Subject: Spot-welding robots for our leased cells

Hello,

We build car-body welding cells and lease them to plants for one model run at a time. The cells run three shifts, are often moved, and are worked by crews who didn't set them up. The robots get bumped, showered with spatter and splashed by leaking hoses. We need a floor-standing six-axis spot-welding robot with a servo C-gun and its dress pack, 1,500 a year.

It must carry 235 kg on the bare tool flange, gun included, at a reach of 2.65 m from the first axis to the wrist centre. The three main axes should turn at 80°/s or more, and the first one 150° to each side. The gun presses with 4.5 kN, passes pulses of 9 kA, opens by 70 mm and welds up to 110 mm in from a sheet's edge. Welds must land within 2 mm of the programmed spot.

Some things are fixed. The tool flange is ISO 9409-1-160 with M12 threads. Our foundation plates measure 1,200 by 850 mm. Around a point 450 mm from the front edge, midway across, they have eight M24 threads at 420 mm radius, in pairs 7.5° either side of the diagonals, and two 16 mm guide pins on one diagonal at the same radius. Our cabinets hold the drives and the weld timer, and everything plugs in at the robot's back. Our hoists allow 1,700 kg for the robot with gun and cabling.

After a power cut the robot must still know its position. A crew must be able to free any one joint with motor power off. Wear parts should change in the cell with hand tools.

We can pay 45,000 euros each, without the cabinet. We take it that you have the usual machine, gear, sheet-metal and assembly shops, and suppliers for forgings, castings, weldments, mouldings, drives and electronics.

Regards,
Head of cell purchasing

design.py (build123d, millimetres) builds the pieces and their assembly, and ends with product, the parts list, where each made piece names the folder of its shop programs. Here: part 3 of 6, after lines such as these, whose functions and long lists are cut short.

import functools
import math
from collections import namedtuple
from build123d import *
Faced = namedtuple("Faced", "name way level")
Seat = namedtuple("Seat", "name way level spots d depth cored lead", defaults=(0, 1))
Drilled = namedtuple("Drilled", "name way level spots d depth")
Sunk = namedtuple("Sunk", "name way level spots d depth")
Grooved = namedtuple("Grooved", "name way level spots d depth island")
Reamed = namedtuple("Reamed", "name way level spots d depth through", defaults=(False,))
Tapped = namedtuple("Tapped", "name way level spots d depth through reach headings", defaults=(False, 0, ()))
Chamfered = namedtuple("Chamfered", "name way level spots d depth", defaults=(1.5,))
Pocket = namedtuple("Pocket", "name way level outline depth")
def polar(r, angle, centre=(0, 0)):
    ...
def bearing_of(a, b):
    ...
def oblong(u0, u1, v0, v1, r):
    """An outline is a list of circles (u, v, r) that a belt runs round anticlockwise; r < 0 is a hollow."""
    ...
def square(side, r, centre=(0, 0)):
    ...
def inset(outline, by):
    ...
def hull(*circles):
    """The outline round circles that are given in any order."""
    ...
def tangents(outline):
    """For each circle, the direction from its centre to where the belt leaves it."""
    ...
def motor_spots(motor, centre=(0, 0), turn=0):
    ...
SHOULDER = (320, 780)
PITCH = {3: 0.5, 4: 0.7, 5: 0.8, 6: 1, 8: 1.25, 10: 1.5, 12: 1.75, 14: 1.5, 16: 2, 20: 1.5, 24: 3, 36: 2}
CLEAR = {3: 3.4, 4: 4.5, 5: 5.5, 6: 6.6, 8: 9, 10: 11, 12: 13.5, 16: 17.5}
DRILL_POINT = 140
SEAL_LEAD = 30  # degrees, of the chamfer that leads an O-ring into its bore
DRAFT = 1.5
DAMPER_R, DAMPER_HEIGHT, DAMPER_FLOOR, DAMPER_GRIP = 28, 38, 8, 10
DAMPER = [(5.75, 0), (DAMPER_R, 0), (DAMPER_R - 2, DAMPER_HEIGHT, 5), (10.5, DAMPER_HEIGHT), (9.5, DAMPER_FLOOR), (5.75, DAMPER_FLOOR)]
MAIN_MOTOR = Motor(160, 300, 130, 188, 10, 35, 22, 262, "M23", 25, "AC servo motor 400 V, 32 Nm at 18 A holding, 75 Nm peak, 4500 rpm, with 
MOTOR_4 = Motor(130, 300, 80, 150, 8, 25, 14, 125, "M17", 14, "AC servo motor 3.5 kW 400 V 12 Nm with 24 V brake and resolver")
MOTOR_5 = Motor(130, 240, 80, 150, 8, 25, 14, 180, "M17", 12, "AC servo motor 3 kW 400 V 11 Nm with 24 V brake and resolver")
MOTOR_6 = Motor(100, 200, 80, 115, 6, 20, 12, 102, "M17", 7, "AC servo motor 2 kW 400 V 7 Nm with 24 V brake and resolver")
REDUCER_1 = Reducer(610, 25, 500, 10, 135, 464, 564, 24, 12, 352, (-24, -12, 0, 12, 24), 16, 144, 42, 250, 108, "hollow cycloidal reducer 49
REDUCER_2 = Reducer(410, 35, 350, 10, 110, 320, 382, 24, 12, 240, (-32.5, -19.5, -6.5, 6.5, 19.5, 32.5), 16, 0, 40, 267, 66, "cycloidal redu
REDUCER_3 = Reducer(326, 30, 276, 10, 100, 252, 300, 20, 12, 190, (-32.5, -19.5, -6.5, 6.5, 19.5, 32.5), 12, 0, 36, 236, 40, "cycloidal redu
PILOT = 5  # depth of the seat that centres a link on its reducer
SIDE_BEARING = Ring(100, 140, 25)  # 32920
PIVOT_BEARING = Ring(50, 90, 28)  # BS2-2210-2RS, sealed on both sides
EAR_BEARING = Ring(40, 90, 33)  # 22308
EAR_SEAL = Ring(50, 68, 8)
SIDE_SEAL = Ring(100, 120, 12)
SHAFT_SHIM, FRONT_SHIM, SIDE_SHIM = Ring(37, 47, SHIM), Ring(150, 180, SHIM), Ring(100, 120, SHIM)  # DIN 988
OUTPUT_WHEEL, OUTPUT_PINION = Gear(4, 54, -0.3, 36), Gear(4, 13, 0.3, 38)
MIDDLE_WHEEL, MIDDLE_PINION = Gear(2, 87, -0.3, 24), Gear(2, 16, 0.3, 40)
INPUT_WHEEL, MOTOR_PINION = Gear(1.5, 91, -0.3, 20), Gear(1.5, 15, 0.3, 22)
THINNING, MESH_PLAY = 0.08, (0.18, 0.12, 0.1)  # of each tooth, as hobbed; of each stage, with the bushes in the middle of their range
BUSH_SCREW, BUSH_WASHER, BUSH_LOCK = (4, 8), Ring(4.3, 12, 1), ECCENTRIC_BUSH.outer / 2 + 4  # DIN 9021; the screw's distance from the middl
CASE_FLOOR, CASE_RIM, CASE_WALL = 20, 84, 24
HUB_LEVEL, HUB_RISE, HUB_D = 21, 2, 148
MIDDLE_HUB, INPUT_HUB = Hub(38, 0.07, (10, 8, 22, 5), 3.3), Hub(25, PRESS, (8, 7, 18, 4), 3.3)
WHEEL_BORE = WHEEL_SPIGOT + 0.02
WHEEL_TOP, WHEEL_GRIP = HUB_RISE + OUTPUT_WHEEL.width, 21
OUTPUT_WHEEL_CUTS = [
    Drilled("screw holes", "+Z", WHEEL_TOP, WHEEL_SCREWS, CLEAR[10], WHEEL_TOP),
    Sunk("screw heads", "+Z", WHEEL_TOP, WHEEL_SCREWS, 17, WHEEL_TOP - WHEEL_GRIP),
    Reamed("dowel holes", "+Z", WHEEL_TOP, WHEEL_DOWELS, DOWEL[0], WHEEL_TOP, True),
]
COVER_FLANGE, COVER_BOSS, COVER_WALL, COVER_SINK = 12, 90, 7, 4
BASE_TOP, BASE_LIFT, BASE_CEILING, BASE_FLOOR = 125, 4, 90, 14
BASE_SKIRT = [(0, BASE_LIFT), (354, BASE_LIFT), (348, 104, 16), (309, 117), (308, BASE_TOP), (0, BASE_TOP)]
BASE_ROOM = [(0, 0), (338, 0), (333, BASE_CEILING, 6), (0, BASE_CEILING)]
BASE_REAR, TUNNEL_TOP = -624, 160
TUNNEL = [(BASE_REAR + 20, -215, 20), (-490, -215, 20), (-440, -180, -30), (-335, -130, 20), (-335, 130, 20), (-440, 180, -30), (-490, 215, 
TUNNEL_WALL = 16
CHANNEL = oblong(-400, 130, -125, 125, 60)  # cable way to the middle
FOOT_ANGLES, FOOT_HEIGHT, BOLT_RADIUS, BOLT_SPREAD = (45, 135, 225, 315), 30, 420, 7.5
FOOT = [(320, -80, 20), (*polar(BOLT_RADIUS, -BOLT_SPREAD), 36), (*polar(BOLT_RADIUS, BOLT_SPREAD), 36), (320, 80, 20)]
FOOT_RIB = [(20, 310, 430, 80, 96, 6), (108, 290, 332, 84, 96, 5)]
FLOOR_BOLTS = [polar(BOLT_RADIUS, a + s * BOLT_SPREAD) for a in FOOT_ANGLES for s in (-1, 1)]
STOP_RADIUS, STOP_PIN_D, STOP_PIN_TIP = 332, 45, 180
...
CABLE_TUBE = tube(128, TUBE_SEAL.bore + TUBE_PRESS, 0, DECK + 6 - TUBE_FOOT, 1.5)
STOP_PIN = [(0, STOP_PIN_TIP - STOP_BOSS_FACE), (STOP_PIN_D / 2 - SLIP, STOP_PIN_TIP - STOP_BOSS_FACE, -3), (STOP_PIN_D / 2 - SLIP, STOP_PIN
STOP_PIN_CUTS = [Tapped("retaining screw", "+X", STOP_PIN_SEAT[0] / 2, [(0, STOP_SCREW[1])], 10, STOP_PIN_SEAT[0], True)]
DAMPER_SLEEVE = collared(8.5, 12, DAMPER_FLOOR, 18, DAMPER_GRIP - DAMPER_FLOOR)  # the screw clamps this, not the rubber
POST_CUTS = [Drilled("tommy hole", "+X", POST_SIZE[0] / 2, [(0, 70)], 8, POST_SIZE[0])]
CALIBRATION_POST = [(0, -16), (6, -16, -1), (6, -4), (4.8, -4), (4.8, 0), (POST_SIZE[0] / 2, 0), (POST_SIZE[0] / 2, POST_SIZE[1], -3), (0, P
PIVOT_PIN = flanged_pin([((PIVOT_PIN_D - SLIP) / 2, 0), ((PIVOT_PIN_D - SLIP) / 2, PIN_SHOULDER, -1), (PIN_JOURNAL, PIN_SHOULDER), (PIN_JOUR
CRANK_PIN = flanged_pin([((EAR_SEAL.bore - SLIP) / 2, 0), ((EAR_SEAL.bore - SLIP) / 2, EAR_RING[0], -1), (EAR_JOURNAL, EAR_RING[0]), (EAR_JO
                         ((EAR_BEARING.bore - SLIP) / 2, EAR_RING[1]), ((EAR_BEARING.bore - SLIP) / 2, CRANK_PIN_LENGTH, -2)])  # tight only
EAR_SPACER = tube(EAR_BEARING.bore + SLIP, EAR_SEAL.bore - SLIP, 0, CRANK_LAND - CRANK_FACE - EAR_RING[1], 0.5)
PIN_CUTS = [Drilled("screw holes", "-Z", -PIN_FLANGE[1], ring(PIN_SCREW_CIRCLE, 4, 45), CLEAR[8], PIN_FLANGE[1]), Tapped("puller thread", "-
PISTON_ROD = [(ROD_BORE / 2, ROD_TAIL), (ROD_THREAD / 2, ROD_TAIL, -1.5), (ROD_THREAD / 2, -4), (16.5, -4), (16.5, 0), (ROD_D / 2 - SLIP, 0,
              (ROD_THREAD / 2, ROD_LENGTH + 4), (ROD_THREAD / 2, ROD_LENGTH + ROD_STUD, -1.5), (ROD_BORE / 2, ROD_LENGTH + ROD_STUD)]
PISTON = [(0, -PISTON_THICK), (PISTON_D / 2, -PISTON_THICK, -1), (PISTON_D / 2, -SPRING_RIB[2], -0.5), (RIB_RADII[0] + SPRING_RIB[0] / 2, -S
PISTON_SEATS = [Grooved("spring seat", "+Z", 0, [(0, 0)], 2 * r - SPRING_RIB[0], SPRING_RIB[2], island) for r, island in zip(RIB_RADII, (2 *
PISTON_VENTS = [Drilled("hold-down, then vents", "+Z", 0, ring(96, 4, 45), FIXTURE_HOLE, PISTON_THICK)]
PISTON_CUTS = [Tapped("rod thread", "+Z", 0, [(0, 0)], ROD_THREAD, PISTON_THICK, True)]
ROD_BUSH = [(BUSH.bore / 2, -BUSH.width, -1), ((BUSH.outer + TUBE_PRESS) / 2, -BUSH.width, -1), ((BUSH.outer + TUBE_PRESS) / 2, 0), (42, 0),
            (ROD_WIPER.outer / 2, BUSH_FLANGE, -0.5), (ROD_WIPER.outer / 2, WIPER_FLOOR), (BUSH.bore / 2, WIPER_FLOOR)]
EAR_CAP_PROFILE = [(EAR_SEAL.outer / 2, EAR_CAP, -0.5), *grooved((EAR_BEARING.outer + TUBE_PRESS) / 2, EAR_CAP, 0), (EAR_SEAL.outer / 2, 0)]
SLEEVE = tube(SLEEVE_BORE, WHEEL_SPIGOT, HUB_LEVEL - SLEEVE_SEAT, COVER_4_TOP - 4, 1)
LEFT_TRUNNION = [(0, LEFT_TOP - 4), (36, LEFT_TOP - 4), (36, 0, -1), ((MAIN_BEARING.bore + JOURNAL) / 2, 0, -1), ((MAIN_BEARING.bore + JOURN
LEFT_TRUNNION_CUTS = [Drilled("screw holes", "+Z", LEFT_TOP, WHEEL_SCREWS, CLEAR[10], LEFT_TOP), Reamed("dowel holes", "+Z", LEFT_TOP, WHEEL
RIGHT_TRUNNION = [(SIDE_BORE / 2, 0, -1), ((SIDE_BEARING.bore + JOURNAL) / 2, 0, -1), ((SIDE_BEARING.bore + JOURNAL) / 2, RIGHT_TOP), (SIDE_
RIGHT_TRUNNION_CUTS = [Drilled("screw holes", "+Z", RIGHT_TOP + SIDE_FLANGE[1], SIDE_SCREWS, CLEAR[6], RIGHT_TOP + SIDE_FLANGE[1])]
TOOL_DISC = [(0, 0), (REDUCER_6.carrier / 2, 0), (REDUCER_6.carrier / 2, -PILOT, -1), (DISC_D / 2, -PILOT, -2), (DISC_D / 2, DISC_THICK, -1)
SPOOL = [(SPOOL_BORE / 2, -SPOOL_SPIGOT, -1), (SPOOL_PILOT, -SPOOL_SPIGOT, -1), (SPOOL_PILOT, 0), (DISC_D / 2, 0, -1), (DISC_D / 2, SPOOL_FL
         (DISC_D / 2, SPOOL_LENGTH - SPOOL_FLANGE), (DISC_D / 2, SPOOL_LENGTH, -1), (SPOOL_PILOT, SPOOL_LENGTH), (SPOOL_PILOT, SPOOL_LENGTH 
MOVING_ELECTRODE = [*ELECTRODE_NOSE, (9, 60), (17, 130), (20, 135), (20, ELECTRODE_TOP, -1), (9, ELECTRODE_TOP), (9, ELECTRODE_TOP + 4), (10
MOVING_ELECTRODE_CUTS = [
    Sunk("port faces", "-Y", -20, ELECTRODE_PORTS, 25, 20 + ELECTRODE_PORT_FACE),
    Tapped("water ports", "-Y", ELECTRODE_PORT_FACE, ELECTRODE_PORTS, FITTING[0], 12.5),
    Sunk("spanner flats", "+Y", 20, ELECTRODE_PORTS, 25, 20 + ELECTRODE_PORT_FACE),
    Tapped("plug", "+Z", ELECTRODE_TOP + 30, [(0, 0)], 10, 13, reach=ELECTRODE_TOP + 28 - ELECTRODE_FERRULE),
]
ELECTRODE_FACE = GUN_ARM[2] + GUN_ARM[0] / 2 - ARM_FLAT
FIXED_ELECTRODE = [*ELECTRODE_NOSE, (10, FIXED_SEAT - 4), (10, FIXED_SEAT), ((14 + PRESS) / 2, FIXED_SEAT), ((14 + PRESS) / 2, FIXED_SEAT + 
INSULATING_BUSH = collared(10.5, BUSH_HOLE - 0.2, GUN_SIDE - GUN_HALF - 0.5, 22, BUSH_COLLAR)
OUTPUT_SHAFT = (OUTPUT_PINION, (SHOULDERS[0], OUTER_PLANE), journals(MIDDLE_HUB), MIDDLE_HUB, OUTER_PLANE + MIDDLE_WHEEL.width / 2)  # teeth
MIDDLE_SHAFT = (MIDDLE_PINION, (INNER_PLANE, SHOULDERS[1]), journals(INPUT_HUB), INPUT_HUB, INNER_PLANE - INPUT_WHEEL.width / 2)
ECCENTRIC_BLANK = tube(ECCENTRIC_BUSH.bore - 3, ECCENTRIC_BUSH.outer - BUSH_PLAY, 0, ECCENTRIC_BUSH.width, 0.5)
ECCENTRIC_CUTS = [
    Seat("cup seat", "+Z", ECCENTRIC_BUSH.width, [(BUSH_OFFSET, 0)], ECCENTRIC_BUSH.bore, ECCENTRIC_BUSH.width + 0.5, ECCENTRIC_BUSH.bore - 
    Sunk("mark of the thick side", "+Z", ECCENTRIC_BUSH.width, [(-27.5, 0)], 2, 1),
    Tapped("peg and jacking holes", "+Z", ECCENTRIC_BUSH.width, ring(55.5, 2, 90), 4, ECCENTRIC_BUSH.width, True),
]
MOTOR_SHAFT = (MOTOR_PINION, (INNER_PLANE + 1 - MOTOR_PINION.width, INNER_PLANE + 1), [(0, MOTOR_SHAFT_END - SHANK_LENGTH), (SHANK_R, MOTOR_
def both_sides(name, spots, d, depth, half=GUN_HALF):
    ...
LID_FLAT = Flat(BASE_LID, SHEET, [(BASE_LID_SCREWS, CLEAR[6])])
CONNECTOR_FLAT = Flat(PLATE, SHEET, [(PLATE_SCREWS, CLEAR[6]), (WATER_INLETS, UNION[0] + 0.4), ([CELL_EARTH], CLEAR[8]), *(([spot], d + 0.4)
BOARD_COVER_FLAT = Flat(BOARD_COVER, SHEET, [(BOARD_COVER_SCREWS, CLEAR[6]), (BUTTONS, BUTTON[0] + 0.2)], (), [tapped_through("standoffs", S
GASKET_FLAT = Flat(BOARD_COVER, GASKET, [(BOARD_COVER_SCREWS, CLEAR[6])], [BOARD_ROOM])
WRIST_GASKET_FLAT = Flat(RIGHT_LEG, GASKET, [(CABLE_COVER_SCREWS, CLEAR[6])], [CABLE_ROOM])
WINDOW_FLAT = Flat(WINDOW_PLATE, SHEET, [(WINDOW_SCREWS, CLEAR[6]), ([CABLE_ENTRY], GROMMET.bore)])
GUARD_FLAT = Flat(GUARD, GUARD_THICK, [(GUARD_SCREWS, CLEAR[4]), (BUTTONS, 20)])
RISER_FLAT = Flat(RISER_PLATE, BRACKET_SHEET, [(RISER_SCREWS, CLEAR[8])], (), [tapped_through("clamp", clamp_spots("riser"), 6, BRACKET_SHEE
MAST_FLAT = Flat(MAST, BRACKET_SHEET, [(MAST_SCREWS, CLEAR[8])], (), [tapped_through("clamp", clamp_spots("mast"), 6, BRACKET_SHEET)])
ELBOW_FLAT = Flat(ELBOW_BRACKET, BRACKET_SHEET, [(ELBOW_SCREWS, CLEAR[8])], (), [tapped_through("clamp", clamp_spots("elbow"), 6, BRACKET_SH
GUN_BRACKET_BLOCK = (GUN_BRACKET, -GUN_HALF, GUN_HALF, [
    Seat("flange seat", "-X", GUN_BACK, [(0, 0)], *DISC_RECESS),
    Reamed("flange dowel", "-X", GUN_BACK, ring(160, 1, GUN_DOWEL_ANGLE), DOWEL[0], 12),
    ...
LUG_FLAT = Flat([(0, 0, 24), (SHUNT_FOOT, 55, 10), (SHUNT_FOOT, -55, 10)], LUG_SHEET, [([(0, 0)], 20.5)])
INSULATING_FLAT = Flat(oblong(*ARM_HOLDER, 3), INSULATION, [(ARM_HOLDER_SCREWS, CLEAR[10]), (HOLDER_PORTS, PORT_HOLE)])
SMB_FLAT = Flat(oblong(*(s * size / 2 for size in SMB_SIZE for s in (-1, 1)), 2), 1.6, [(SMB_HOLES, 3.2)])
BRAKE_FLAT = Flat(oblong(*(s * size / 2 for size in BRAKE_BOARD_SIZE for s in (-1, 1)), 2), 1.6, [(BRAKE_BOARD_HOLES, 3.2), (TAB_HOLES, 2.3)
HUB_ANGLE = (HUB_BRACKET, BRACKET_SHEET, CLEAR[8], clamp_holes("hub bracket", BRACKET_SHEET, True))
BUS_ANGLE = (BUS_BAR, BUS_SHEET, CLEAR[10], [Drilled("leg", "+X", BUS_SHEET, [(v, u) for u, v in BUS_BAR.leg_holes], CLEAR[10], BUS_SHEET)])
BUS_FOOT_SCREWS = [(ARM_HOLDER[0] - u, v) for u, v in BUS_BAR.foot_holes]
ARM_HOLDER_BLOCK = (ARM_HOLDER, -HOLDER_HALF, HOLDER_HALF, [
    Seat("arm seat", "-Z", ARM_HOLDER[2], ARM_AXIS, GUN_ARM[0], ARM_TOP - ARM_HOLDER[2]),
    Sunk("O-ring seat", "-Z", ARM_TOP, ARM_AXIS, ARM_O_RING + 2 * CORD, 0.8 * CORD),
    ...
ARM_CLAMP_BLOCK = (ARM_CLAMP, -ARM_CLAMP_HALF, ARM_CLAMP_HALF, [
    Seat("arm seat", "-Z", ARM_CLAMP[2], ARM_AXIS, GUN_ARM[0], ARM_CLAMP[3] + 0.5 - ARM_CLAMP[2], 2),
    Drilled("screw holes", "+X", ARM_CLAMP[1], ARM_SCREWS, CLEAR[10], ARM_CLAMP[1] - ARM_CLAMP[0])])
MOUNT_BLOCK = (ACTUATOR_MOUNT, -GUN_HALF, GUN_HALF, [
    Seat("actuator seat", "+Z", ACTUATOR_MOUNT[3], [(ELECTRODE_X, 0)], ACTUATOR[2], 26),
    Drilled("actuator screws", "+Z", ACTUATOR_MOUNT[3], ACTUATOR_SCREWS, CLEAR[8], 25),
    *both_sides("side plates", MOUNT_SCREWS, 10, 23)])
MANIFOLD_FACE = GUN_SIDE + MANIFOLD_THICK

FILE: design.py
GALLERIES = [(MANIFOLD[0] + 22, y) for y, _ in MANIFOLD_OUTLETS]
MANIFOLD_BLOCK = (MANIFOLD, GUN_SIDE, MANIFOLD_FACE, [
    Drilled("screw holes", "+Y", MANIFOLD_FACE, MANIFOLD_SCREWS, CLEAR[8], MANIFOLD_THICK),
    Sunk("galleries", "+Z", MANIFOLD[3], GALLERIES, 8.5, MANIFOLD[3] - MANIFOLD_OUTLETS[0][1]),
    Tapped("plugs", "+Z", MANIFOLD[3], GALLERIES, 10, 13, True),
    Tapped("ports", "-X", MANIFOLD[0], MANIFOLD_INLETS + MANIFOLD_OUTLETS, FITTING[0], 28)])
GUN_ARM_CUTS = [
    Sunk("electrode face", "+Z", ELECTRODE_FACE + ARM_FLAT, [(ELECTRODE_X, 0)], 22, ARM_FLAT),
    Reamed("electrode seat", "+Z", ELECTRODE_FACE, [(ELECTRODE_X, 0)], 14, 15, True),
    Tapped("plug", "+X", GUN_ARM[4], [(0, GUN_ARM[2])], 20, 12.5),
]
TRANSFORMER_THREADS = [
    *both_sides("side plates", TRANSFORMER_SCREWS, 10, 23),
    Tapped("bus bar", "-Z", TRANSFORMER[2], BUS_FOOT_SCREWS, 10, 20),
    Tapped("water ports", "-Y", -GUN_HALF, TRANSFORMER_INLETS + TRANSFORMER_OUTLETS, FITTING[0], 13),
]
ACTUATOR_THREADS = [Tapped("mount", "-Z", ACTUATOR_MOUNT[3], ACTUATOR_SCREWS, 8, 18)]
ROD_THREADS = [Tapped("electrode", "-Z", ROD_END, [(0, 0)], 20, 28)]
ACTUATOR_NUT, ACTUATOR_TOP, ACTUATOR_SOCKETS = TIP_OPEN - TIP_FIXED + 10, ACTUATOR_MOUNT[3] + ACTUATOR[1], ELECTRODE_X - 20


# ---- Sketches and features
WAYS = {"+X": Vector(1, 0, 0), "-X": Vector(-1, 0, 0), "+Y": Vector(0, 1, 0), "-Y": Vector(0, -1, 0), "+Z": Vector(0, 0, 1), "-Z": Vector(0, 0, -1)}


def point(way, level, spot=(0, 0)):
    xyz = list(spot[:2])
    xyz.insert("XYZ".index(way[-1]), level)
    return Vector(xyz)


def place(way, level, spot=(0, 0), turn=0):
    """A frame on a face, Z along way; its X lies turn degrees from the first of the two other axes toward the second."""
    return Plane(point(way, level, spot), x_dir=point(way, 0, polar(1, turn)), z_dir=WAYS[way]).location


def belt(outline, axis="Z", level=0):
    """The face inside an outline."""
    if len(outline) == 1:
        return Face(Wire.make_circle(outline[0][2], Plane(place("+" + axis, level, outline[0]))))
    leave, edges = tangents(outline), []
    for k, (a, b) in enumerate(zip(outline, outline[1:] + outline[:1])):
        sweep = (leave[k] - leave[k - 1]) % math.copysign(360, a[2])
        arc = [point(axis, level, polar(a[2], leave[k - 1] + f * sweep, a)) for f in (0, 0.5, 1)]
        edges += [Edge.make_three_point_arc(*arc), Edge.make_line(arc[2], point(axis, level, polar(b[2], leave[k], b)))]
    return Face(Wire(edges))


def corners(profile):
    """A closed profile (r, z, size) corner by corner: one point if sharp, two for a chamfer (size < 0), three on a radius."""
    out = []
    for a, b, c in zip(profile[-1:] + profile[:-1], profile, profile[1:] + profile[:1]):
        here = Vector(b[:2])
        back, on = (Vector(a[:2]) - here).normalized(), (Vector(c[:2]) - here).normalized()
        if len(b) == 2:
            out.append([here])
        elif b[2] < 0:
            out.append([here - back * b[2], here - on * b[2]])
        else:
            half = math.radians(back.get_angle(on)) / 2
            out.append([here + back * b[2] / math.tan(half), here + (back + on).normalized() * b[2] * (1 / math.sin(half) - 1), here + on * b[2] / math.tan(half)])
    return [[(p.X, p.Y) for p in corner] for corner in out]


def section(profile, where=Location()):
    """The face of a profile, to be revolved about the Z of where."""
    points = [[Vector(r, 0, z) for r, z in corner] for corner in corners(profile)]
    edges = []
    for corner, after in zip(points, points[1:] + points[:1]):
        if len(corner) > 1:
            edges.append(Edge.make_line(*corner) if len(corner) == 2 else Edge.make_three_point_arc(*corner))
        edges.append(Edge.make_line(corner[-1], after[0]))
    return Face(Wire(edges)).moved(where)


def spun(profile, axis="Z", spot=(0, 0)):
    return Solid.revolve(section(profile, place("+" + axis, 0, spot, -100)), 360, Axis(point(axis, 0, spot), WAYS["+" + axis]))


def slab(outline, axis, start, end, edge=0, draft=0, foot=0):
    """An outline drawn from start to end; it narrows by draft, and is rounded by edge at the end and by foot at the start."""
    way = point(axis, end - start)
    face = belt(outline, axis, start)
    face = face if face.normal_at().dot(way) > 0 else -face
    solid = Solid.extrude_taper(face, way, draft) if draft else Solid.extrude(face, way)
    for radius, which in ((edge, -1), (foot, 0)):
        if radius:
            solid = solid.fillet(radius, solid.faces().sort_by(Axis((0, 0, 0), way))[which].edges())
    return solid


def boss(spot, r, axis, start, end, edge=0, draft=0):
    return slab([(*spot[:2], r)], axis, start, end, edge, draft)


def eased(rows, level):
    """The row at a level, on a smooth curve through rows that never overshoots one."""
    rates = [[(q - p) / (b[0] - a[0]) for p, q in zip(a, b)] for a, b in zip(rows, rows[1:])]
    slopes = [rates[0], *([2 * p * q / (p + q) if p * q > 0 else 0 for p, q in zip(a, b)] for a, b in zip(rates, rates[1:])), rates[-1]]
    k = max(j for j in range(len(rows) - 1) if rows[j][0] <= level)
    h = rows[k + 1][0] - rows[k][0]
    t = (level - rows[k][0]) / h
    return [(1 + 2 * t) * (1 - t) ** 2 * a + t * (1 - t) ** 2 * h * p + t * t * (3 - 2 * t) * b + t * t * (t - 1) * h * q for a, b, p, q in zip(rows[k], rows[k + 1], slopes[k], slopes[k + 1])]


def sculpt(rows, axis, wall=0):
    """A smooth body through rows (level, u0, u1, v0, v1, corner radius), or with wall the room inside it."""
    count, wires = 3 * (len(rows) - 2) + 1, []
    for i in range(count + 1):
        level = rows[0][0] + (rows[-1][0] - rows[0][0]) * i / count
        _, u0, u1, v0, v1, r = eased(rows, level)
        r = min(r, (u1 - u0) / 2 - 1, (v1 - v0) / 2 - 1)
        wires.append(belt(inset(oblong(u0, u1, v0, v1, r), wall), axis, level).outer_wire())
    return Solid.make_loft(wires)


def reach_of(circles, angle):
    """How far from the origin a belt round the circles passes, in this direction."""
    return min(max(u * math.cos(a) + v * math.sin(a) + r for u, v, r in circles) / math.cos(a - math.radians(angle)) for a in (math.radians(angle + k) for k in range(-70, 71)))


def skin(lobes, z):
    """A smooth, closed line in four quarters about Z round several lobes, each of them a belt round circles."""
    spots = [point("Z", z, polar(max(reach_of(lobe, angle) for lobe in lobes), angle)) for angle in range(70, 445, 5)]
    ways = [(after - before) / 2 for before, after in zip(spots, spots[2:])]
    return Wire([Edge.make_spline(spots[k + 1:k + 20], tangents=[ways[k], ways[k + 18]], parameters=range(19), scale=False) for k in range(0, 72, 18)])


def flaring(below, above, start, flare, end):
    """An upright body that swells from one set of lobes to another, along an S between the two heights of flare."""
    bend = [*(skin(below, z) for z in (flare[0], flare[0] + 1)), *(skin(above, z) for z in (flare[1] - 1, flare[1]))]
    return Solid.make_loft(bend) + [Solid.extrude(Face(bend[0]), (0, 0, start - flare[0])), Solid.extrude(Face(bend[-1]), (0, 0, end - flare[1]))]


def tapering(rows):
    """A smooth upright body through rows (height, outline)."""
    return Solid.make_loft([belt(outline, "Z", z).outer_wire() for z, outline in rows])


def core_size(cut):
    """The drill under a tapped or reamed hole, and how deep its full diameter goes."""
    if isinstance(cut, Tapped):
        return round((cut.d - PITCH[cut.d]) * 10 - 0.01 * (cut.d == 12)) / 10, max(cut.depth + 2 * PITCH[cut.d], cut.reach)
    return cut.d - 0.2, cut.depth + 0.505


def mouths(cut):
    """A frame at the mouth of each hole, Z toward the tool."""
    if isinstance(cut, Tapped) and cut.headings:
        return [place(cut.way, cut.level, spot, heading) * Rot(0, 90, 0) for spot, heading in zip(cut.spots, cut.headings)]
    return [place(cut.way, cut.level, spot) for spot in cut.spots]


def machine(cuts):
    """Takes seats and holes out of the part that is being built."""
    tools = []
    for cut in cuts:
        if isinstance(cut, Faced):
            continue
        if isinstance(cut, Pocket):
            tools.append(Solid.extrude(belt(cut.outline, cut.way[1], cut.level), WAYS[cut.way] * -cut.depth))
            continue
        r = cut.d / 2
        profile = [(0, 1), (r, 1), (r, -cut.depth), (0, -cut.depth)]
        if isinstance(cut, Seat) and cut.lead:
            profile[:2] = [(0, 0), (r + cut.lead, 0), (r, -cut.lead)]
        if isinstance(cut, Grooved):
            profile = tube(cut.island, cut.d, -cut.depth, 1)
        if isinstance(cut, Chamfered):
            profile[:2] = [(0, 0), (r + cut.depth * math.tan(math.radians(SEAL_LEAD)), 0)]
        if isinstance(cut, (Tapped, Reamed)) and not cut.through:
            core, deep = core_size(cut)
            profile[-1:] = [(core / 2, -cut.depth), (core / 2, -deep), (0, -deep - (core <= 25) * core / 2 / math.tan(math.radians(DRILL_POINT / 2)))]
        tool = spun(profile)
        tools += [tool.moved(mouth) for mouth in mouths(cut)]
    add(tools, mode=Mode.SUBTRACT)


def clamp_pad(name, height):
    """A flat, cast pad under a cable clamp."""
    size, _, way, level, spot, turn = CLAMPS[name]
    return slab(oblong(-size.long / 2 - 5, size.long / 2 + 5, -size.wide / 2 - 4, size.wide / 2 + 4, 10), "Z", -height, 0, 2, 2).moved(place(way, level, spot, turn))


def blend(part, radius):
    """Fillets the seams that the last feature made."""
    fillet(part.edges(Select.NEW), radius)


# ---- Castings: cast_ gives the body with its cored rooms, make_ machines it
@functools.cache
def cast_base():
    with BuildPart() as room:
        add(spun(BASE_ROOM))
        add(slab(CHANNEL, "Z", -1, BASE_CEILING + 1), mode=Mode.SUBTRACT)
        with PolarLocations(0, 4, FOOT_ANGLES[0]):
            add(slab(oblong(100, 350, -8, 8, 4), "Z", BASE_CEILING + 1, 20, 0, DRAFT), mode=Mode.SUBTRACT)
    with BuildPart() as base:
        add(spun(BASE_SKIRT))
        add(slab(TUNNEL, "Z", BASE_LIFT, TUNNEL_TOP))
        blend(base, 20)
        with PolarLocations(0, 4, FOOT_ANGLES[0]):
            rib = sculpt(FOOT_RIB, "Z")
            add([slab(FOOT, "Z", 0, FOOT_HEIGHT, 5, 3), rib, rib.mirror(Plane.XZ)])
        add(slab(STOP_LUG, "Z", 100, 205, 5, DRAFT))
        blend(base, 3)
        add([boss(DRAIN, 14, "Y", DRAIN_FACE + 55, DRAIN_FACE, 2, DRAFT), slab(RATING_PAD, "Y", PAD_FACE - 7, PAD_FACE, 1)])
        add([room.part, *(boss(spot, 15, "Z", 0, FOOT_HEIGHT) for spot in FLOOR_BOLTS)], mode=Mode.SUBTRACT)
        add(slab(inset(BASE_LID, TUNNEL_WALL - 1), "Z", BASE_FLOOR, TUNNEL_TOP), mode=Mode.SUBTRACT)
        add(slab(inset(CHANNEL, 14), "Z", BASE_FLOOR, BASE_CEILING), mode=Mode.SUBTRACT)
        add(slab(oblong(-420, -200, -105, 105, 10), "Z", BASE_FLOOR, BASE_CEILING), mode=Mode.SUBTRACT)
        add(slab(oblong(-425, -385, -84, 84, 8), "Z", BASE_FLOOR - 2, BASE_FLOOR + 4))
        add(slab(PLATE_WINDOW, "X", BASE_REAR, BASE_REAR + 30), mode=Mode.SUBTRACT)
        add([slab(SPLASH_WALL, "Z", BASE_FLOOR - 2, TUNNEL_TOP - 1), *(boss(spot, 11, "Z", BASE_FLOOR - 2, EARTH_FACE + 2) for spot in EARTHS)])
        add(spun([(0, 80), (64, 80), (64, BASE_TOP - 12), (82, BASE_TOP - 12), (86, BASE_TOP - 18), (REDUCER_1.body / 2 - 3, BASE_TOP - 18, 3), (REDUCER_1.body / 2 - 3, BASE_TOP), (0, BASE_TOP)]), mode=Mode.SUBTRACT)
        add(boss(SUMP, 11, "Z", DRAIN[1], DRAIN[1] - 8, 1.5), mode=Mode.SUBTRACT)
    return base.part


def make_base():
    with BuildPart() as base:
        add(cast_base())
        machine(BASE_CUTS + BASE_JIG)
    return base.part


def oil_room(unit, face, deep, motor, through):
    """The cored hollow behind a reducer, with the opening for its motor."""
    return [(0, face), (unit.body / 2 - 3, face), (unit.body / 2 - 3, face + deep, -2), (motor.spigot / 2 - 3, face + deep), (motor.spigot / 2 - 3, through), (0, through)]

@functools.cache
def cast_frame():
    with BuildPart() as cheek:
        add(slab(CHEEK, "Y", CHEEK_IN + 4, CHEEK_OUT, 16, 0, 6))
        for lug in LUGS_2:
            outer = sorted(lug, key=lambda circle: math.dist(circle[:2], SHOULDER))[1:]
            root = sum(bearing_of(SHOULDER, circle) for circle in outer) / 2
            add(slab(hull((*polar(140, root, SHOULDER), 76), *inset(outer, -5)), "Y", CHEEK_IN + 20, 44, 10, 0, 4))
            blend(cheek, 8)
            add(slab(lug, "Y", CHEEK_IN + 24, DAMPER_2_Y - DAMPER_R - 2, 4))
        add(boss(SHOULDER, REDUCER_2.flange / 2 + 2, "Y", CHEEK_IN, CHEEK_IN + 12))
    with BuildPart() as frame:
        add(flaring([[(0, 0, DRUM_R)]], [WELL_SKIN, DECK_SKIN, BOARD_BOX], FRAME_FOOT, FLARE, TURRET_TOP))
        fillet(frame.faces().sort_by(Axis.Z)[-1].edges(), 10)
        for room, rim in ((slab(SADDLE, "Y", -400, 400), 5), (slab(WELL, "Z", DECK, TURRET_TOP + 10, 0, 0, 10), 3), (slab(WELL_WINDOW, "Y", 200, 300), 3)):
            add(room, mode=Mode.SUBTRACT)
            blend(frame, rim)
        add(sculpt(RIGHT_CRADLE, "Z"))
        blend(frame, 8)
        add(boss(FEEDER_PAD[0], 27, "Z", FEEDER_PAD[1] + 42, FEEDER_PAD[1], 0, 3))
        add(slab([(*PIVOT, CRADLE_BOSS + 4)], "Y", CRADLE_FACES[1], CRADLE_FACES[1] + CRADLE_THICK, 8))
        blend(frame, 8)
        add(slab(LEFT_CRADLE, "Y", CRADLE_FACES[0] - CRADLE_THICK + 1, CRADLE_FACES[0] - 6, 14, 0, 14))
        blend(frame, 12)
        add(boss(PIVOT, CRADLE_BOSS - 12, "Y", CRADLE_FACES[0] - 10, CRADLE_FACES[0]))
        add(cheek.part)
        blend(frame, 5)
        add(clamp_pad("deck", PEDESTAL - DECK + 5))
        blend(frame, 8)
        add([slab(STOP_BOSS, "Z", DECK - 5, STOP_BOSS_FACE, 6, 3, 8), tapering(BUTTRESS)])
        add([spun(CHEEK_RECESS, "Y", SHOULDER) & slab(oblong(0, 600, TURRET_TOP + 10, 1000, 5), "Y", 0, 200), slab(CHEEK_POCKET, "Y", CHEEK_OUT + 1, 28, 6, 3)], mode=Mode.SUBTRACT)
        add([slab(BOARD_COVER, "Y", 150, BOARD_RIM), slab(square(MAIN_MOTOR.side + 4, 26, SHOULDER), "Y", 20, MOTOR_2_FACE)])
        add(slab(square(MAIN_MOTOR.side + 4, 26), "Z", DECK - 14, DECK_PAD).moved(place("+Z", 0, MOTOR_1_SPOT, MOTOR_1_ANGLE)))
        add([boss(DRUM_PLUG[0], 17, "Y", 245, DRUM_PLUG_FACE, 0, 10), boss((0, STOP_BOSS_FACE + STOP_SCREW[1]), 14, "X", STOP_RADIUS + 32, STOP_SCREW[0], 0, 10)])
        add([slab(GUSSET, "X", 268, 288, 6, 0, 6), *(boss(spot, 18, "Z", top - 22, top) for spot, top in FRAME_EYES)])
        add(spun(DRUM_ROOM), mode=Mode.SUBTRACT)
        for outline, mouth, floor in FRAME_POCKETS:
            add(slab(outline, "Y", mouth, floor, 6, DRAFT), mode=Mode.SUBTRACT)
        add([slab(outline, "Z", mouth, floor, 6, DRAFT) for outline, mouth, floor in ROOT_POCKETS], mode=Mode.SUBTRACT)
        add(slab(CHEEK_ROOT_POCKET, "X", 84, 126, 6, DRAFT), mode=Mode.SUBTRACT)
        add(boss(PIVOT, PIVOT_PIN_D / 2 - 3, "Y", *CRADLE_FACES), mode=Mode.SUBTRACT)
        add([boss((0, 0), 74, "Z", 360, DECK), boss(DRIVER_NOTCH, 13, "Z", FRAME_FOOT, DECK), boss(MOTOR_1_SPOT, MAIN_MOTOR.spigot / 2 - 3, "Z", 360, DECK_PAD)], mode=Mode.SUBTRACT)
        add(boss((STOP_RADIUS, 0), STOP_PIN_D / 2 - 3, "Z", STOP_BOSS_FACE, STOP_BOSS_FACE + STOP_PIN_SEAT[1] + 1), mode=Mode.SUBTRACT)
        add(spun(oil_room(REDUCER_2, CHEEK_IN, 20, MAIN_MOTOR, MOTOR_2_FACE), "Y", SHOULDER), mode=Mode.SUBTRACT)
        add(slab(BOARD_ROOM, "Y", BOARD_RIM, BOARD_ROOM_FLOOR, 8, DRAFT), mode=Mode.SUBTRACT)
        add([slab(BOARD_WINDOW, "Y", CHEEK_IN, BOARD_ROOM_FLOOR + 12), boss(CABLE_EXIT, GROMMET.bore / 2, "Z", 600, 660)], mode=Mode.SUBTRACT)
    return frame.part


def make_frame():
    with BuildPart() as frame:
        add(cast_frame())
        machine(FRAME_CUTS + FRAME_JIG)
    return frame.part


def hub_skin(r, seat, out):
    return [(0, seat + PILOT), (r - 8, seat + PILOT), (r, seat - 6, 6), (r - 3, out, 14), (0, out)]


def hub_room(r, floor, out):
    return [(0, floor), (r - 20, floor, 14), (r - 18, out - 30), (0, out - 30)]


@functools.cache
def cast_lower_arm():
    with BuildPart() as arm:
        add(sculpt(ARM_ROWS, "Z"))
        add(spun(hub_skin(HUB_2_R, HUB_2_SEAT, HUB_2_OUT), "Y"))
        blend(arm, 30)
        add(spun(hub_skin(HUB_3_R, HUB_3_SEAT, HUB_3_OUT), "Y", ELBOW))
        blend(arm, 40)
        add(slab(hull((50, 150, 60), *((u, v, 14) for u, v, _ in ABUTMENT_2 if math.hypot(u, v) > DAMPER_2_RADIUS)), "Y", HUB_2_SEAT - 45, HUB_2_SEAT + 1, 0, 4))
        blend(arm, 8)
        add(slab(ABUTMENT_2, "Y", HUB_2_SEAT - 3, ABUTMENT_TOP, 4))
        blend(arm, 3)
        add([slab(pocket, "Y", ABUTMENT_TOP, DAMPER_2_Y - 10, 3, DRAFT) for pocket in ABUTMENT_POCKETS], mode=Mode.SUBTRACT)
        add([slab(abutment, "Y", HUB_3_FLOOR - 15, DAMPER_3_Y + DAMPER_R + 4, 4) for abutment in ABUTMENTS_3])
        for x, z, y in ARM_BOSSES:
            add(boss((x, z), 20, "Y", y - 24, y, 3, 10))
        add(sculpt(ARM_ROWS, "Z", ARM_WALL) - slab(ELBOW_FLOOR, "Y", HUB_3_FLOOR, EAR_FACE), mode=Mode.SUBTRACT)
        add([clamp_pad(name, 20) for name, row in CLAMPS.items() if row[1] == "lower arm"])
        add(spun(hub_room(HUB_2_R, HUB_2_FLOOR, HUB_2_OUT), "Y"), mode=Mode.SUBTRACT)
        add(spun(hub_room(HUB_3_R, HUB_3_FLOOR, HUB_3_OUT), "Y", ELBOW), mode=Mode.SUBTRACT)
        add(boss(CRANK_SPOT, CRANK_BOSS + 34, "Y", HUB_2_OUT - 10, CRANK_FACE + 5, 16, 5), mode=Mode.SUBTRACT)
        add(boss(CRANK_SPOT, CRANK_BOSS, "Y", CRANK_FACE, HUB_2_SEAT - 1, 6))
        add(boss(CRANK_SPOT, EAR_SEAL.bore / 2 - 3, "Y", CRANK_FACE, BALANCER_Y), mode=Mode.SUBTRACT)
        for outline, width in ((oblong(106, 300, -260, 260, 5), EAR_SLOT), (oblong(145, 300, 60, 260, 10), ROD_D + 4)):  # room for the ear, and for the rod with the arm forward
            add(slab(outline, "Z", -width / 2, width / 2).moved(place("-Y", BALANCER_Y, turn=CRANK_ANGLE + 10)), mode=Mode.SUBTRACT)
        add(boss(CRANK_SPOT, EAR_SEAL.bore / 2 - 1, "Y", CRANK_LAND + 3, CRANK_LAND - 2))
        add(boss(CRANK_SPOT, EAR_BEARING.bore / 2 - 3, "Y", BALANCER_Y, HUB_2_SEAT - 6), mode=Mode.SUBTRACT)
        add([slab(ARM_EXIT, "X", -100, -160), *(slab(window, "Y", -120, -270) for window in ARM_WINDOWS)], mode=Mode.SUBTRACT)
        add([boss((0, 0), 90, "Y", HUB_2_SEAT + PILOT, HUB_2_SEAT - 12, 5), boss(ELBOW, 70, "Y", HUB_3_SEAT + PILOT, HUB_3_SEAT - 10, 5)], mode=Mode.SUBTRACT)
    return arm.part


def make_lower_arm():
    with BuildPart() as arm:
        add(cast_lower_arm())
        machine(ARM_CUTS + ARM_JIG)
    return arm.part


@functools.cache
def cast_balancer_shell():
    with BuildPart() as shell:
        add(spun(SHELL, "X"))
        for side in (1, -1):
            add(spun([(0, side * 120), (72, side * 120), (61, side * SHELL_BOSS), (0, side * SHELL_BOSS)], "Y"))
            blend(shell, 16)
            add(boss((0, 0), 41, "Y", side * SHELL_BOSS, side * (SHELL_BOSS - PIVOT_BEARING.width + 3), 2, 2), mode=Mode.SUBTRACT)
        add([slab(oblong(-8, 8, 50, 74, 3), "Y", side * 130, side * (SHELL_BOSS - 7), 2) for side in (1, -1)])
        add([boss(SHELL_EYE[0], 17, "Z", 150, SHELL_EYE[1], 2), *(boss(spot, 11, "X", SHELL_PLUG_FACE - 9, SHELL_PLUG_FACE, 1) for spot in SHELL_PLUGS)])
        add(spun(SHELL_ROOM, "X"), mode=Mode.SUBTRACT)
        add(boss((0, 0), BUSH.outer / 2 - 3, "X", SHELL_NOSE - BUSH_SEAT, SHELL_NOSE), mode=Mode.SUBTRACT)
    return shell.part


def make_balancer_shell():
    with BuildPart() as shell:
        add(cast_balancer_shell())
        machine(SHELL_CUTS + SHELL_JIG)
    return shell.part


@functools.cache
def cast_end_cap():
    with BuildPart() as cap:
        revolve(section(END_CAP), Axis.Z)
    return cap.part


def make_end_cap():
    with BuildPart() as cap:
        add(cast_end_cap())
        machine(END_CAP_CUTS + END_CAP_JIG)
    return cap.part


@functools.cache
def cast_balancer_ear():
    with BuildPart() as ear:
        add([slab([(0, 0, EAR_D / 2), (-85, 0, 27)], "Y", 0, side * EAR_WIDTH / 2, 5, DRAFT) for side in (1, -1)])
        add(spun([(0, -EAR_NECK), (27.5, -EAR_NECK), (27.5, -68, 20), (20, -52), (0, -52)], "X"))
        add(boss((0, 0), EAR_SEAL.outer / 2 - 3, "Y", -EAR_WIDTH, EAR_WIDTH), mode=Mode.SUBTRACT)
    return ear.part


def make_balancer_ear():
    with BuildPart() as ear:
        add(cast_balancer_ear())
        machine(EAR_CUTS + EAR_JIG)
    return ear.part


@functools.cache
def cast_arm_housing():
    with BuildPart() as barrel:
        add(sculpt(HOUSING_ROWS, "X"))
        add(spun(HOUSING_COLLAR, "X", AXIS_4))
        blend(barrel, 8)
        add(slab(CASE_4, "X", MOTOR_4_FACE - CASE_RIM, MOTOR_4_FACE - 3, 12, DRAFT))
    with BuildPart() as housing:
        add(slab(HOUSING_EAR, "Y", EAR_FACE + 5, HOUSING_EAR_OUT, 24, 0, 6))
        add(boss((0, 0), REDUCER_3.flange / 2 + 1, "Y", EAR_FACE, EAR_FACE + 12))
        add(slab(hull((*polar(120, sum(LUG_3_ANGLES) / 2), 66), *((u, v, 14) for u, v, _ in LUG_3 if math.hypot(u, v) > DAMPER_3_RADIUS)), "Y", EAR_FACE + 7, -100, 12))
        blend(housing, 12)
        add(slab(LUG_3, "Y", -140, DAMPER_3_Y - DAMPER_R - 2, 4))
        add(spun([(0, MOTOR_3_FACE - 4), (128, MOTOR_3_FACE - 4, 6), (136, -60), (0, -60)], "Y"), mode=Mode.SUBTRACT)
        add(slab(square(MAIN_MOTOR.side + 2, 26), "Y", MOTOR_3_FACE - 8, MOTOR_3_FACE))
        add(barrel.part)
        add(slab(square(MOTOR_4.side + 2, 26, TRAIN_4[3]), "X", MOTOR_4_FACE - 15, MOTOR_4_FACE))
        add([boss(spot, 38, "X", MOTOR_4_FACE - 10, MOTOR_4_FACE - 1) for spot in TRAIN_4[1:3]])
        add(slab(oblong(-130, 120, -48, 48, 20), "Z", 305, 340, 4, 5))
        blend(housing, 8)
        add([clamp_pad("housing top", 24), clamp_pad("housing side", 75), clamp_pad("housing under", 18), slab(ELBOW_PAD, "Z", -150, ELBOW_PAD_FACE, 2, 2)])
        add(sculpt(HOUSING_ROOM, "X", 11), mode=Mode.SUBTRACT)
        add(spun(HOUSING_BORE, "X", AXIS_4), mode=Mode.SUBTRACT)
        add(slab(inset(CASE_4, CASE_WALL), "X", MOTOR_4_FACE - CASE_RIM, MOTOR_4_FACE - CASE_FLOOR, 3), mode=Mode.SUBTRACT)
        add(boss(TRAIN_4[3], MOTOR_4.spigot / 2 - 3, "X", MOTOR_4_FACE - CASE_FLOOR, MOTOR_4_FACE), mode=Mode.SUBTRACT)
        add(spun(oil_room(REDUCER_3, EAR_FACE, 18, MAIN_MOTOR, MOTOR_3_FACE), "Y"), mode=Mode.SUBTRACT)
        add([boss(spot, 12, "Y", EAR_FACE + 19, EAR_FACE + 13, 2, 10) for spot in motor_spots(MAIN_MOTOR)])
    return housing.part


def make_arm_housing():
    with BuildPart() as housing:
        add(cast_arm_housing())
        machine(HOUSING_CUTS + HOUSING_JIG)
    return housing.part


def make_forearm():
    with BuildPart() as forearm:
        add(spun(FOREARM_SHAFT + FOREARM_SKIN + FOREARM_NOSE + FOREARM_ROOM, "X"))
        add(slab(FOREARM_WINDOW, "Y", -40, -130), mode=Mode.SUBTRACT)
        add(clamp_pad("forearm", 25))
        machine(FOREARM_CUTS + FOREARM_JIG)
    return forearm.part


@functools.cache
def cast_wrist_housing():
    with BuildPart() as wrist:
        add(sculpt(WRIST_ROWS, "X"))
        add(boss((0, 0), WRIST_FLANGE_R, "X", WRIST_REAR, WRIST_REAR + 30, 5))
        blend(wrist, 12)
        add(slab(CASE_5, "Y", FORK + CASE_RIM, FORK + 0.5, 14, DRAFT))
        blend(wrist, 8)
        add(slab(RIGHT_LEG, "Y", RIGHT_RIM, -FORK, 12, DRAFT))
        blend(wrist, 12)
        add([boss((0, 0), 103, "Y", FORK + 5, FORK_BOSS, 5, DRAFT), boss((0, 0), 86, "Y", -FORK - 5, -FORK_BOSS, 5, DRAFT)])
        add([slab(FORK_NOSE, "Y", -DAMPER_R - 4, DAMPER_R + 4, 3, 0, 3), boss(WRIST_EYE[0], 17, "Z", 88, WRIST_EYE[1], 2), boss(SIDE_NIPPLE[0], 8, "Z", 88, SIDE_NIPPLE[1], 1)])
        add([boss((0, 0), 77, "Y", 0, FORK + CASE_RIM), boss((0, 0), SIDE_SEAL.outer / 2 - 3, "Y", 0, RIGHT_RIM)], mode=Mode.SUBTRACT)
        add(boss((0, 0), SIDE_BEARING.outer / 2 - 3, "Y", RIGHT_RIM, RIGHT_FLOOR + SIDE_BEARING.width - 3, 3), mode=Mode.SUBTRACT)
        add(sculpt(WRIST_ROOM, "X"), mode=Mode.SUBTRACT)
        add(boss((0, 0), 64, "X", WRIST_REAR, WRIST_REAR + 40), mode=Mode.SUBTRACT)
        add(slab(inset(CASE_5, CASE_WALL), "Y", FORK + CASE_RIM, FORK + CASE_FLOOR, 3), mode=Mode.SUBTRACT)
        add(slab(CABLE_ROOM, "Y", RIGHT_RIM, RIGHT_FLOOR, 4) - slab(SEAL_PAD, "Y", RIGHT_FLOOR + 1, SEAL_FACE, 3), mode=Mode.SUBTRACT)
        add(slab(square(MOTOR_5.side + 12, 24, TRAIN_5[3]), "Y", RIGHT_RIM, FORK + 3), mode=Mode.SUBTRACT)
        add(boss(RIGHT_LEG[1], 68, "Y", RIGHT_RIM, -60), mode=Mode.SUBTRACT)
        add(slab(square(MOTOR_5.side + 2, 26, TRAIN_5[3]), "Y", FORK + 6, FORK))
        add(boss(TRAIN_5[3], MOTOR_5.spigot / 2 - 3, "Y", FORK, FORK + CASE_FLOOR), mode=Mode.SUBTRACT)
    return wrist.part


def make_wrist_housing():
    with BuildPart() as wrist:
        add(cast_wrist_housing())
        machine(WRIST_CUTS + WRIST_JIG)
    return wrist.part


@functools.cache
def cast_tilt_housing():
    with BuildPart() as tilt:
        add(slab([(0, 0, 76)], "Y", -TILT_SIDE, TILT_SIDE, 5, 0, 5))
        add(sculpt(TILT_ROWS, "X"))
        add(boss((0, 0), TILT_RIM, "X", TILT_FRONT, TILT_FRONT - 18, 4))
        blend(tilt, 8)
        add(slab(TILT_ROOM, "X", -90, MOTOR_6_FACE + 3), mode=Mode.SUBTRACT)
        add(slab(square(MOTOR_6.side + 2, 22), "X", MOTOR_6_FACE + 5, MOTOR_6_FACE))
        add([boss((0, 0), MOTOR_6.spigot / 2 - 3, "X", MOTOR_6_FACE, TILT_FRONT), boss((0, 0), SIDE_BORE / 2, "Y", -TILT_SIDE, TILT_SIDE)], mode=Mode.SUBTRACT)
    return tilt.part


def make_tilt_housing():
    with BuildPart() as tilt:
        add(cast_tilt_housing())
        machine(TILT_CUTS + TILT_JIG)
    return tilt.part


def cast_gear_cover(outline, axis, level, top, spots, bosses):
    """A flanged dome over a gear case; level(t) is the place on the axis of a level of the gear train."""
    roof, shafts = level(top - COVER_WALL), spots[1:3]
    with BuildPart() as cover:
        add(slab(outline, axis, level(CASE_RIM), level(CASE_RIM + COVER_FLANGE), 3, 3))
        add(slab(inset(outline, CASE_WALL - 4), axis, level(CASE_RIM + 2), level(top), 10, 8))
        blend(cover, 2)
        add(slab(inset(outline, CASE_WALL + 3), axis, level(CASE_RIM), roof, 5, 8), mode=Mode.SUBTRACT)
        for spot, r, end in [*((shaft, BUSH_LOCK + 8, COVER_BOSS) for shaft in shafts), *bosses]:
            add(spun([(0, level(top - 4)), (r + 6, level(top - 4)), (r + 6, roof), (r + (top - end) / 25, roof, 3), (r, level(end)), (0, level(end))], axis, spot))
        add([boss(spot, SHAFT_SHIM.bore / 2 + 1, axis, level(COVER_BOSS), roof, 2, 2) for spot in shafts], mode=Mode.SUBTRACT)
    return cover.part


@functools.cache
def cast_housing_cover():
    with BuildPart() as cover:
        add(cast_gear_cover(CASE_4, "X", level_4, COVER_4_TOP, TRAIN_4, [(AXIS_4, 60, COVER_BOSS), *((spot, 8, COVER_4_TOP - 18) for spot in clamp_spots("housing rear"))]))
        add(spun([(0, level_4(CASE_RIM)), (50, level_4(CASE_RIM)), (52, level_4(COVER_4_TOP - 8), 10), (60, level_4(COVER_4_TOP)), (0, level_4(COVER_4_TOP))], "X", AXIS_4), mode=Mode.SUBTRACT)
    return cover.part


def make_housing_cover():
    with BuildPart() as cover:
        add(cast_housing_cover())
        machine(HOUSING_COVER_CUTS + HOUSING_COVER_JIG)
    return cover.part


@functools.cache
def cast_wrist_cover():
    with BuildPart() as cover:
        add(cast_gear_cover(CASE_5, "Y", level_5, COVER_5_TOP, TRAIN_5, [(spot, 12, COVER_5_TOP - 12) for spot in COVER_5_PLUGS]))
        add(boss((0, 0), COVER_5_DISC[0], "Y", level_5(COVER_5_TOP), level_5(COVER_5_TOP - COVER_5_DISC[1]), 0, 45), mode=Mode.SUBTRACT)
    return cover.part


def make_wrist_cover():
    with BuildPart() as cover:
        add(cast_wrist_cover())
        machine(WRIST_COVER_CUTS + WRIST_COVER_JIG)
    return cover.part


@functools.cache
def cast_cable_cover():
    flange, height, wall = CABLE_COVER
    with BuildPart() as cover:
        add(slab(RIGHT_LEG, "Y", CABLE_FACE, CABLE_FACE - flange, 2, 3))
        add(slab(inset(RIGHT_LEG, 15), "Y", CABLE_FACE - 2, CABLE_FACE - height, 11, 5))
        add(slab(inset(RIGHT_LEG, 15 + wall), "Y", CABLE_FACE, CABLE_FACE - height + wall, 11 - wall, 5), mode=Mode.SUBTRACT)
        add(slab([(*spot, 24) for spot in clamp_spots("fork")], "Y", CABLE_FACE - height + wall - 1, CABLE_FACE - height + CABLE_COVER_SWELL, 0, 68))
    return cover.part


def make_cable_cover():
    with BuildPart() as cover:
        add(cast_cable_cover())
        machine(CABLE_COVER_CUTS + CABLE_COVER_JIG)
    return cover.part


# ---- Gears
def teeth(gear, level):
    """Involute teeth of 20 degrees, the first on X."""
    m, z, pressure = gear.module, gear.teeth, math.radians(20)
    base, tip, root = m * z / 2 * math.cos(pressure), m * (z / 2 + 1 + gear.shift), m * (z / 2 - 1.25 + gear.shift)

    def half(r):
        angle = math.acos(min(base / r, 1))
        return math.degrees((math.pi / 2 + 2 * gear.shift * math.tan(pressure) - THINNING / m) / z + math.tan(pressure) - pressure - math.tan(angle) + angle)

    radii = [root + (tip - root) * f for f in (0.14, 0.3, 0.5, 0.75, 1)]
    flank = [(root, min(half(root) + math.degrees(0.2 * m / root), 170 / z)), *((r, half(r)) for r in radii)]
    edges = []
    for k in range(z):
        up, down = ([Vector(*polar(r, 360 * k / z + side * a), level) for r, a in flank] for side in (-1, 1))
        after = Vector(*polar(root, 360 * (k + 1) / z - flank[0][1]), level)
        edges += [Edge.make_spline(up), Edge.make_line(up[-1], down[-1]), Edge.make_spline(down[::-1]), Edge.make_line(down[0], after)]
    return Face(Wire(edges))


def make_output_wheel():
    with BuildPart() as wheel:
        extrude(teeth(OUTPUT_WHEEL, HUB_RISE), OUTPUT_WHEEL.width, (0, 0, 1))
        add(boss((0, 0), HUB_D / 2, "Z", 0, HUB_RISE))
        add(bore(WHEEL_BORE, 0, WHEEL_TOP), mode=Mode.SUBTRACT)
        machine(OUTPUT_WHEEL_CUTS)
    return wheel.part


def bore(d, start, end, lead=0.5):
    return spun([(0, start), (d / 2 + lead, start), (d / 2, start + lead), (d / 2, end - lead), (d / 2 + lead, end), (0, end)])


def keyed_wheel(gear, hub):
    with BuildPart() as wheel:
        extrude(teeth(gear, 0), gear.width, (0, 0, 1))
        add(bore(hub.bore, 0, gear.width), mode=Mode.SUBTRACT)
        Box(hub.bore / 2 + hub.keyway, hub.key[0], gear.width, align=(Align.MIN, Align.CENTER, Align.MIN), mode=Mode.SUBTRACT)
    return wheel.part

def make_middle_wheel():
    return keyed_wheel(MIDDLE_WHEEL, MIDDLE_HUB)


def make_input_wheel():
    return keyed_wheel(INPUT_WHEEL, INPUT_HUB)


def pinion_shaft(gear, span, profile, hub=None, key_level=None):
    with BuildPart() as shaft:
        revolve(section(profile), Axis.Z)
        extrude(teeth(gear, span[0]), span[1] - span[0], (0, 0, 1))
        if hub:
            with BuildSketch(Plane.YZ.offset(hub.bore / 2 - hub.key[3])):
                with Locations((0, key_level)):
                    SlotOverall(hub.key[2], hub.key[0], rotation=90)
            extrude(amount=hub.key[3] + 1, mode=Mode.SUBTRACT)
    return shaft.part


def make_output_pinion():
    return pinion_shaft(*OUTPUT_SHAFT)


def make_middle_pinion():
    return pinion_shaft(*MIDDLE_SHAFT)


def make_motor_pinion():
    return pinion_shaft(*MOTOR_SHAFT)


# ---- Turned pieces
def turned(profile, cuts=()):
    with BuildPart() as piece:
        revolve(section(profile), Axis.Z)
        if cuts:
            machine(cuts)
    return piece.part


def make_cable_tube():
    return turned(CABLE_TUBE)


def make_stop_pin():
    return turned(STOP_PIN, STOP_PIN_CUTS)


def make_calibration_post():
    return turned(CALIBRATION_POST, POST_CUTS)


def make_pivot_pin():
    return turned(PIVOT_PIN, PIN_CUTS)


def make_crank_pin():
    return turned(CRANK_PIN, PIN_CUTS)


def make_piston_rod():
    return turned(PISTON_ROD)


def make_piston():
    return turned(PISTON, PISTON_CUTS + PISTON_SEATS + PISTON_VENTS)


def make_spring_guide():
    return turned(GUIDE)


def make_rod_bush():
    return turned(ROD_BUSH)


def make_ear_cap():
    return turned(EAR_CAP_PROFILE)


def make_ear_spacer():
    return turned(EAR_SPACER)


def make_eccentric_bush():
    return turned(ECCENTRIC_BLANK, ECCENTRIC_CUTS)


def make_cable_sleeve():
    return turned(SLEEVE)


def make_left_trunnion():
    return turned(LEFT_TRUNNION, LEFT_TRUNNION_CUTS)


def make_right_trunnion():
    return turned(RIGHT_TRUNNION, RIGHT_TRUNNION_CUTS)


def make_tool_disc():
    return turned(TOOL_DISC, DISC_CUTS + DISC_JIG)


def make_process_flange():
    return turned(SPOOL, SPOOL_CUTS)


def make_moving_electrode():
    return turned(MOVING_ELECTRODE, MOVING_ELECTRODE_CUTS)


def make_fixed_electrode():
    return turned(FIXED_ELECTRODE)


def make_damper():
    return turned(DAMPER)


def make_damper_sleeve():
    return turned(DAMPER_SLEEVE)


def make_insulating_bush():
    return turned(INSULATING_BUSH)


def coil(spring):
    return turned(tube(spring.outer - 2 * spring.wire, spring.outer, 0, SPRING_FITTED))


def make_outer_spring():
    return coil(OUTER_SPRING)


def make_inner_spring():
    return coil(INNER_SPRING)


def make_core_spring():
    return coil(CORE_SPRING)


# ---- Plates, brackets and boards
def plate(flat):
    with BuildPart() as piece:
        extrude(belt(flat.outline), flat.thick, (0, 0, 1))
        for window in flat.windows:
            extrude(belt(window), flat.thick, (0, 0, 1), mode=Mode.SUBTRACT)
        machine([Drilled("holes", "+Z", flat.thick, spots, d, flat.thick) for spots, d in flat.holes] + list(flat.cuts))
    return piece.part


def make_base_lid():
    return plate(LID_FLAT)


def make_connector_plate():
    return plate(CONNECTOR_FLAT)


def make_board_cover():
    return plate(BOARD_COVER_FLAT)


def make_cover_gasket():
    return plate(GASKET_FLAT)


def make_wrist_gasket():
    return plate(WRIST_GASKET_FLAT)


def make_window_plate():
    return plate(WINDOW_FLAT)


def make_button_guard():
    return plate(GUARD_FLAT)


def make_riser_plate():
    return plate(RISER_FLAT)


def make_mast():
    return plate(MAST_FLAT)


def make_elbow_bracket():
    return plate(ELBOW_FLAT)


def make_gun_bracket():
    return block(*GUN_BRACKET_BLOCK)


def make_jumper_lug():
    return plate(LUG_FLAT)


def make_insulating_plate():
    return plate(INSULATING_FLAT)


def make_measurement_board():
    return plate(SMB_FLAT)


def make_brake_board():
    return plate(BRAKE_FLAT)


def angle(size, thick, foot_hole, cuts):
    """Foot along X, leg along Z, bent on a radius of 1.5 thicknesses."""
    with BuildPart() as piece:
        extrude(section([(0, 0, 2.5 * thick), (size.foot, 0), (size.foot, thick), (thick, thick, 1.5 * thick), (thick, size.leg), (0, size.leg)]), size.wide / 2, both=True)
        machine([Drilled("foot", "+Z", thick, size.foot_holes, foot_hole, thick), *cuts])
    return piece.part


def make_hub_bracket():
    return angle(*HUB_ANGLE)


def make_bus_bar():
    return angle(*BUS_ANGLE)


# ---- Gun
def block(extent, y0, y1, cuts):
    with BuildPart() as piece:
        with Locations((extent[0], y0, extent[2])):
            Box(extent[1] - extent[0], y1 - y0, extent[3] - extent[2], align=Align.MIN)
        machine(cuts)
    return piece.part


def make_arm_holder():
    return block(*ARM_HOLDER_BLOCK)


def make_arm_clamp():
    return block(*ARM_CLAMP_BLOCK)


def make_actuator_mount():
    return block(*MOUNT_BLOCK)


def make_manifold():
    return block(*MANIFOLD_BLOCK)


def make_gun_arm():
    d, x, z, radius, end = GUN_ARM
    with BuildPart() as arm:
        with BuildLine(Plane.XZ):
            FilletPolyline((x, ARM_TOP), (x, z), (end, z), radius=radius)
        with BuildSketch(Plane.XY.offset(ARM_TOP)):
            with Locations((x, 0)):
                Circle(d / 2)
                Circle(ARM_BORE / 2, mode=Mode.SUBTRACT)
        sweep()
        machine(GUN_ARM_CUTS)
    return arm.part


def side_plate_body(wall=0):
    """The left tray with its hood and swell, or with wall the room inside it."""
    with BuildPart() as body:
        add(slab(inset(SIDE_PLATE, wall), "Y", SIDE_SEAM, SIDE_SKIN - wall, 20 - wall, SIDE_DRAFT))
        add(slab(inset(GUN_SWELL, wall / 2 - 1), "Y", SIDE_SKIN - 2 - wall, SWELL_TOP - wall, 13 - wall, 30))
        blend(body, 8)
        add(slab(inset(GUN_HOOD, wall), "Y", SIDE_SEAM, HOOD_TOP - wall, 26 - wall, SIDE_DRAFT))
        add([boss(spot, SIDE_BOSS + 4.5 + wall, "Y", SWELL_TOP + 1, SIDE_SKIN - wall, 2, 5) for spot in TRANSFORMER_SCREWS[::2]], mode=Mode.SUBTRACT)
    return body.part
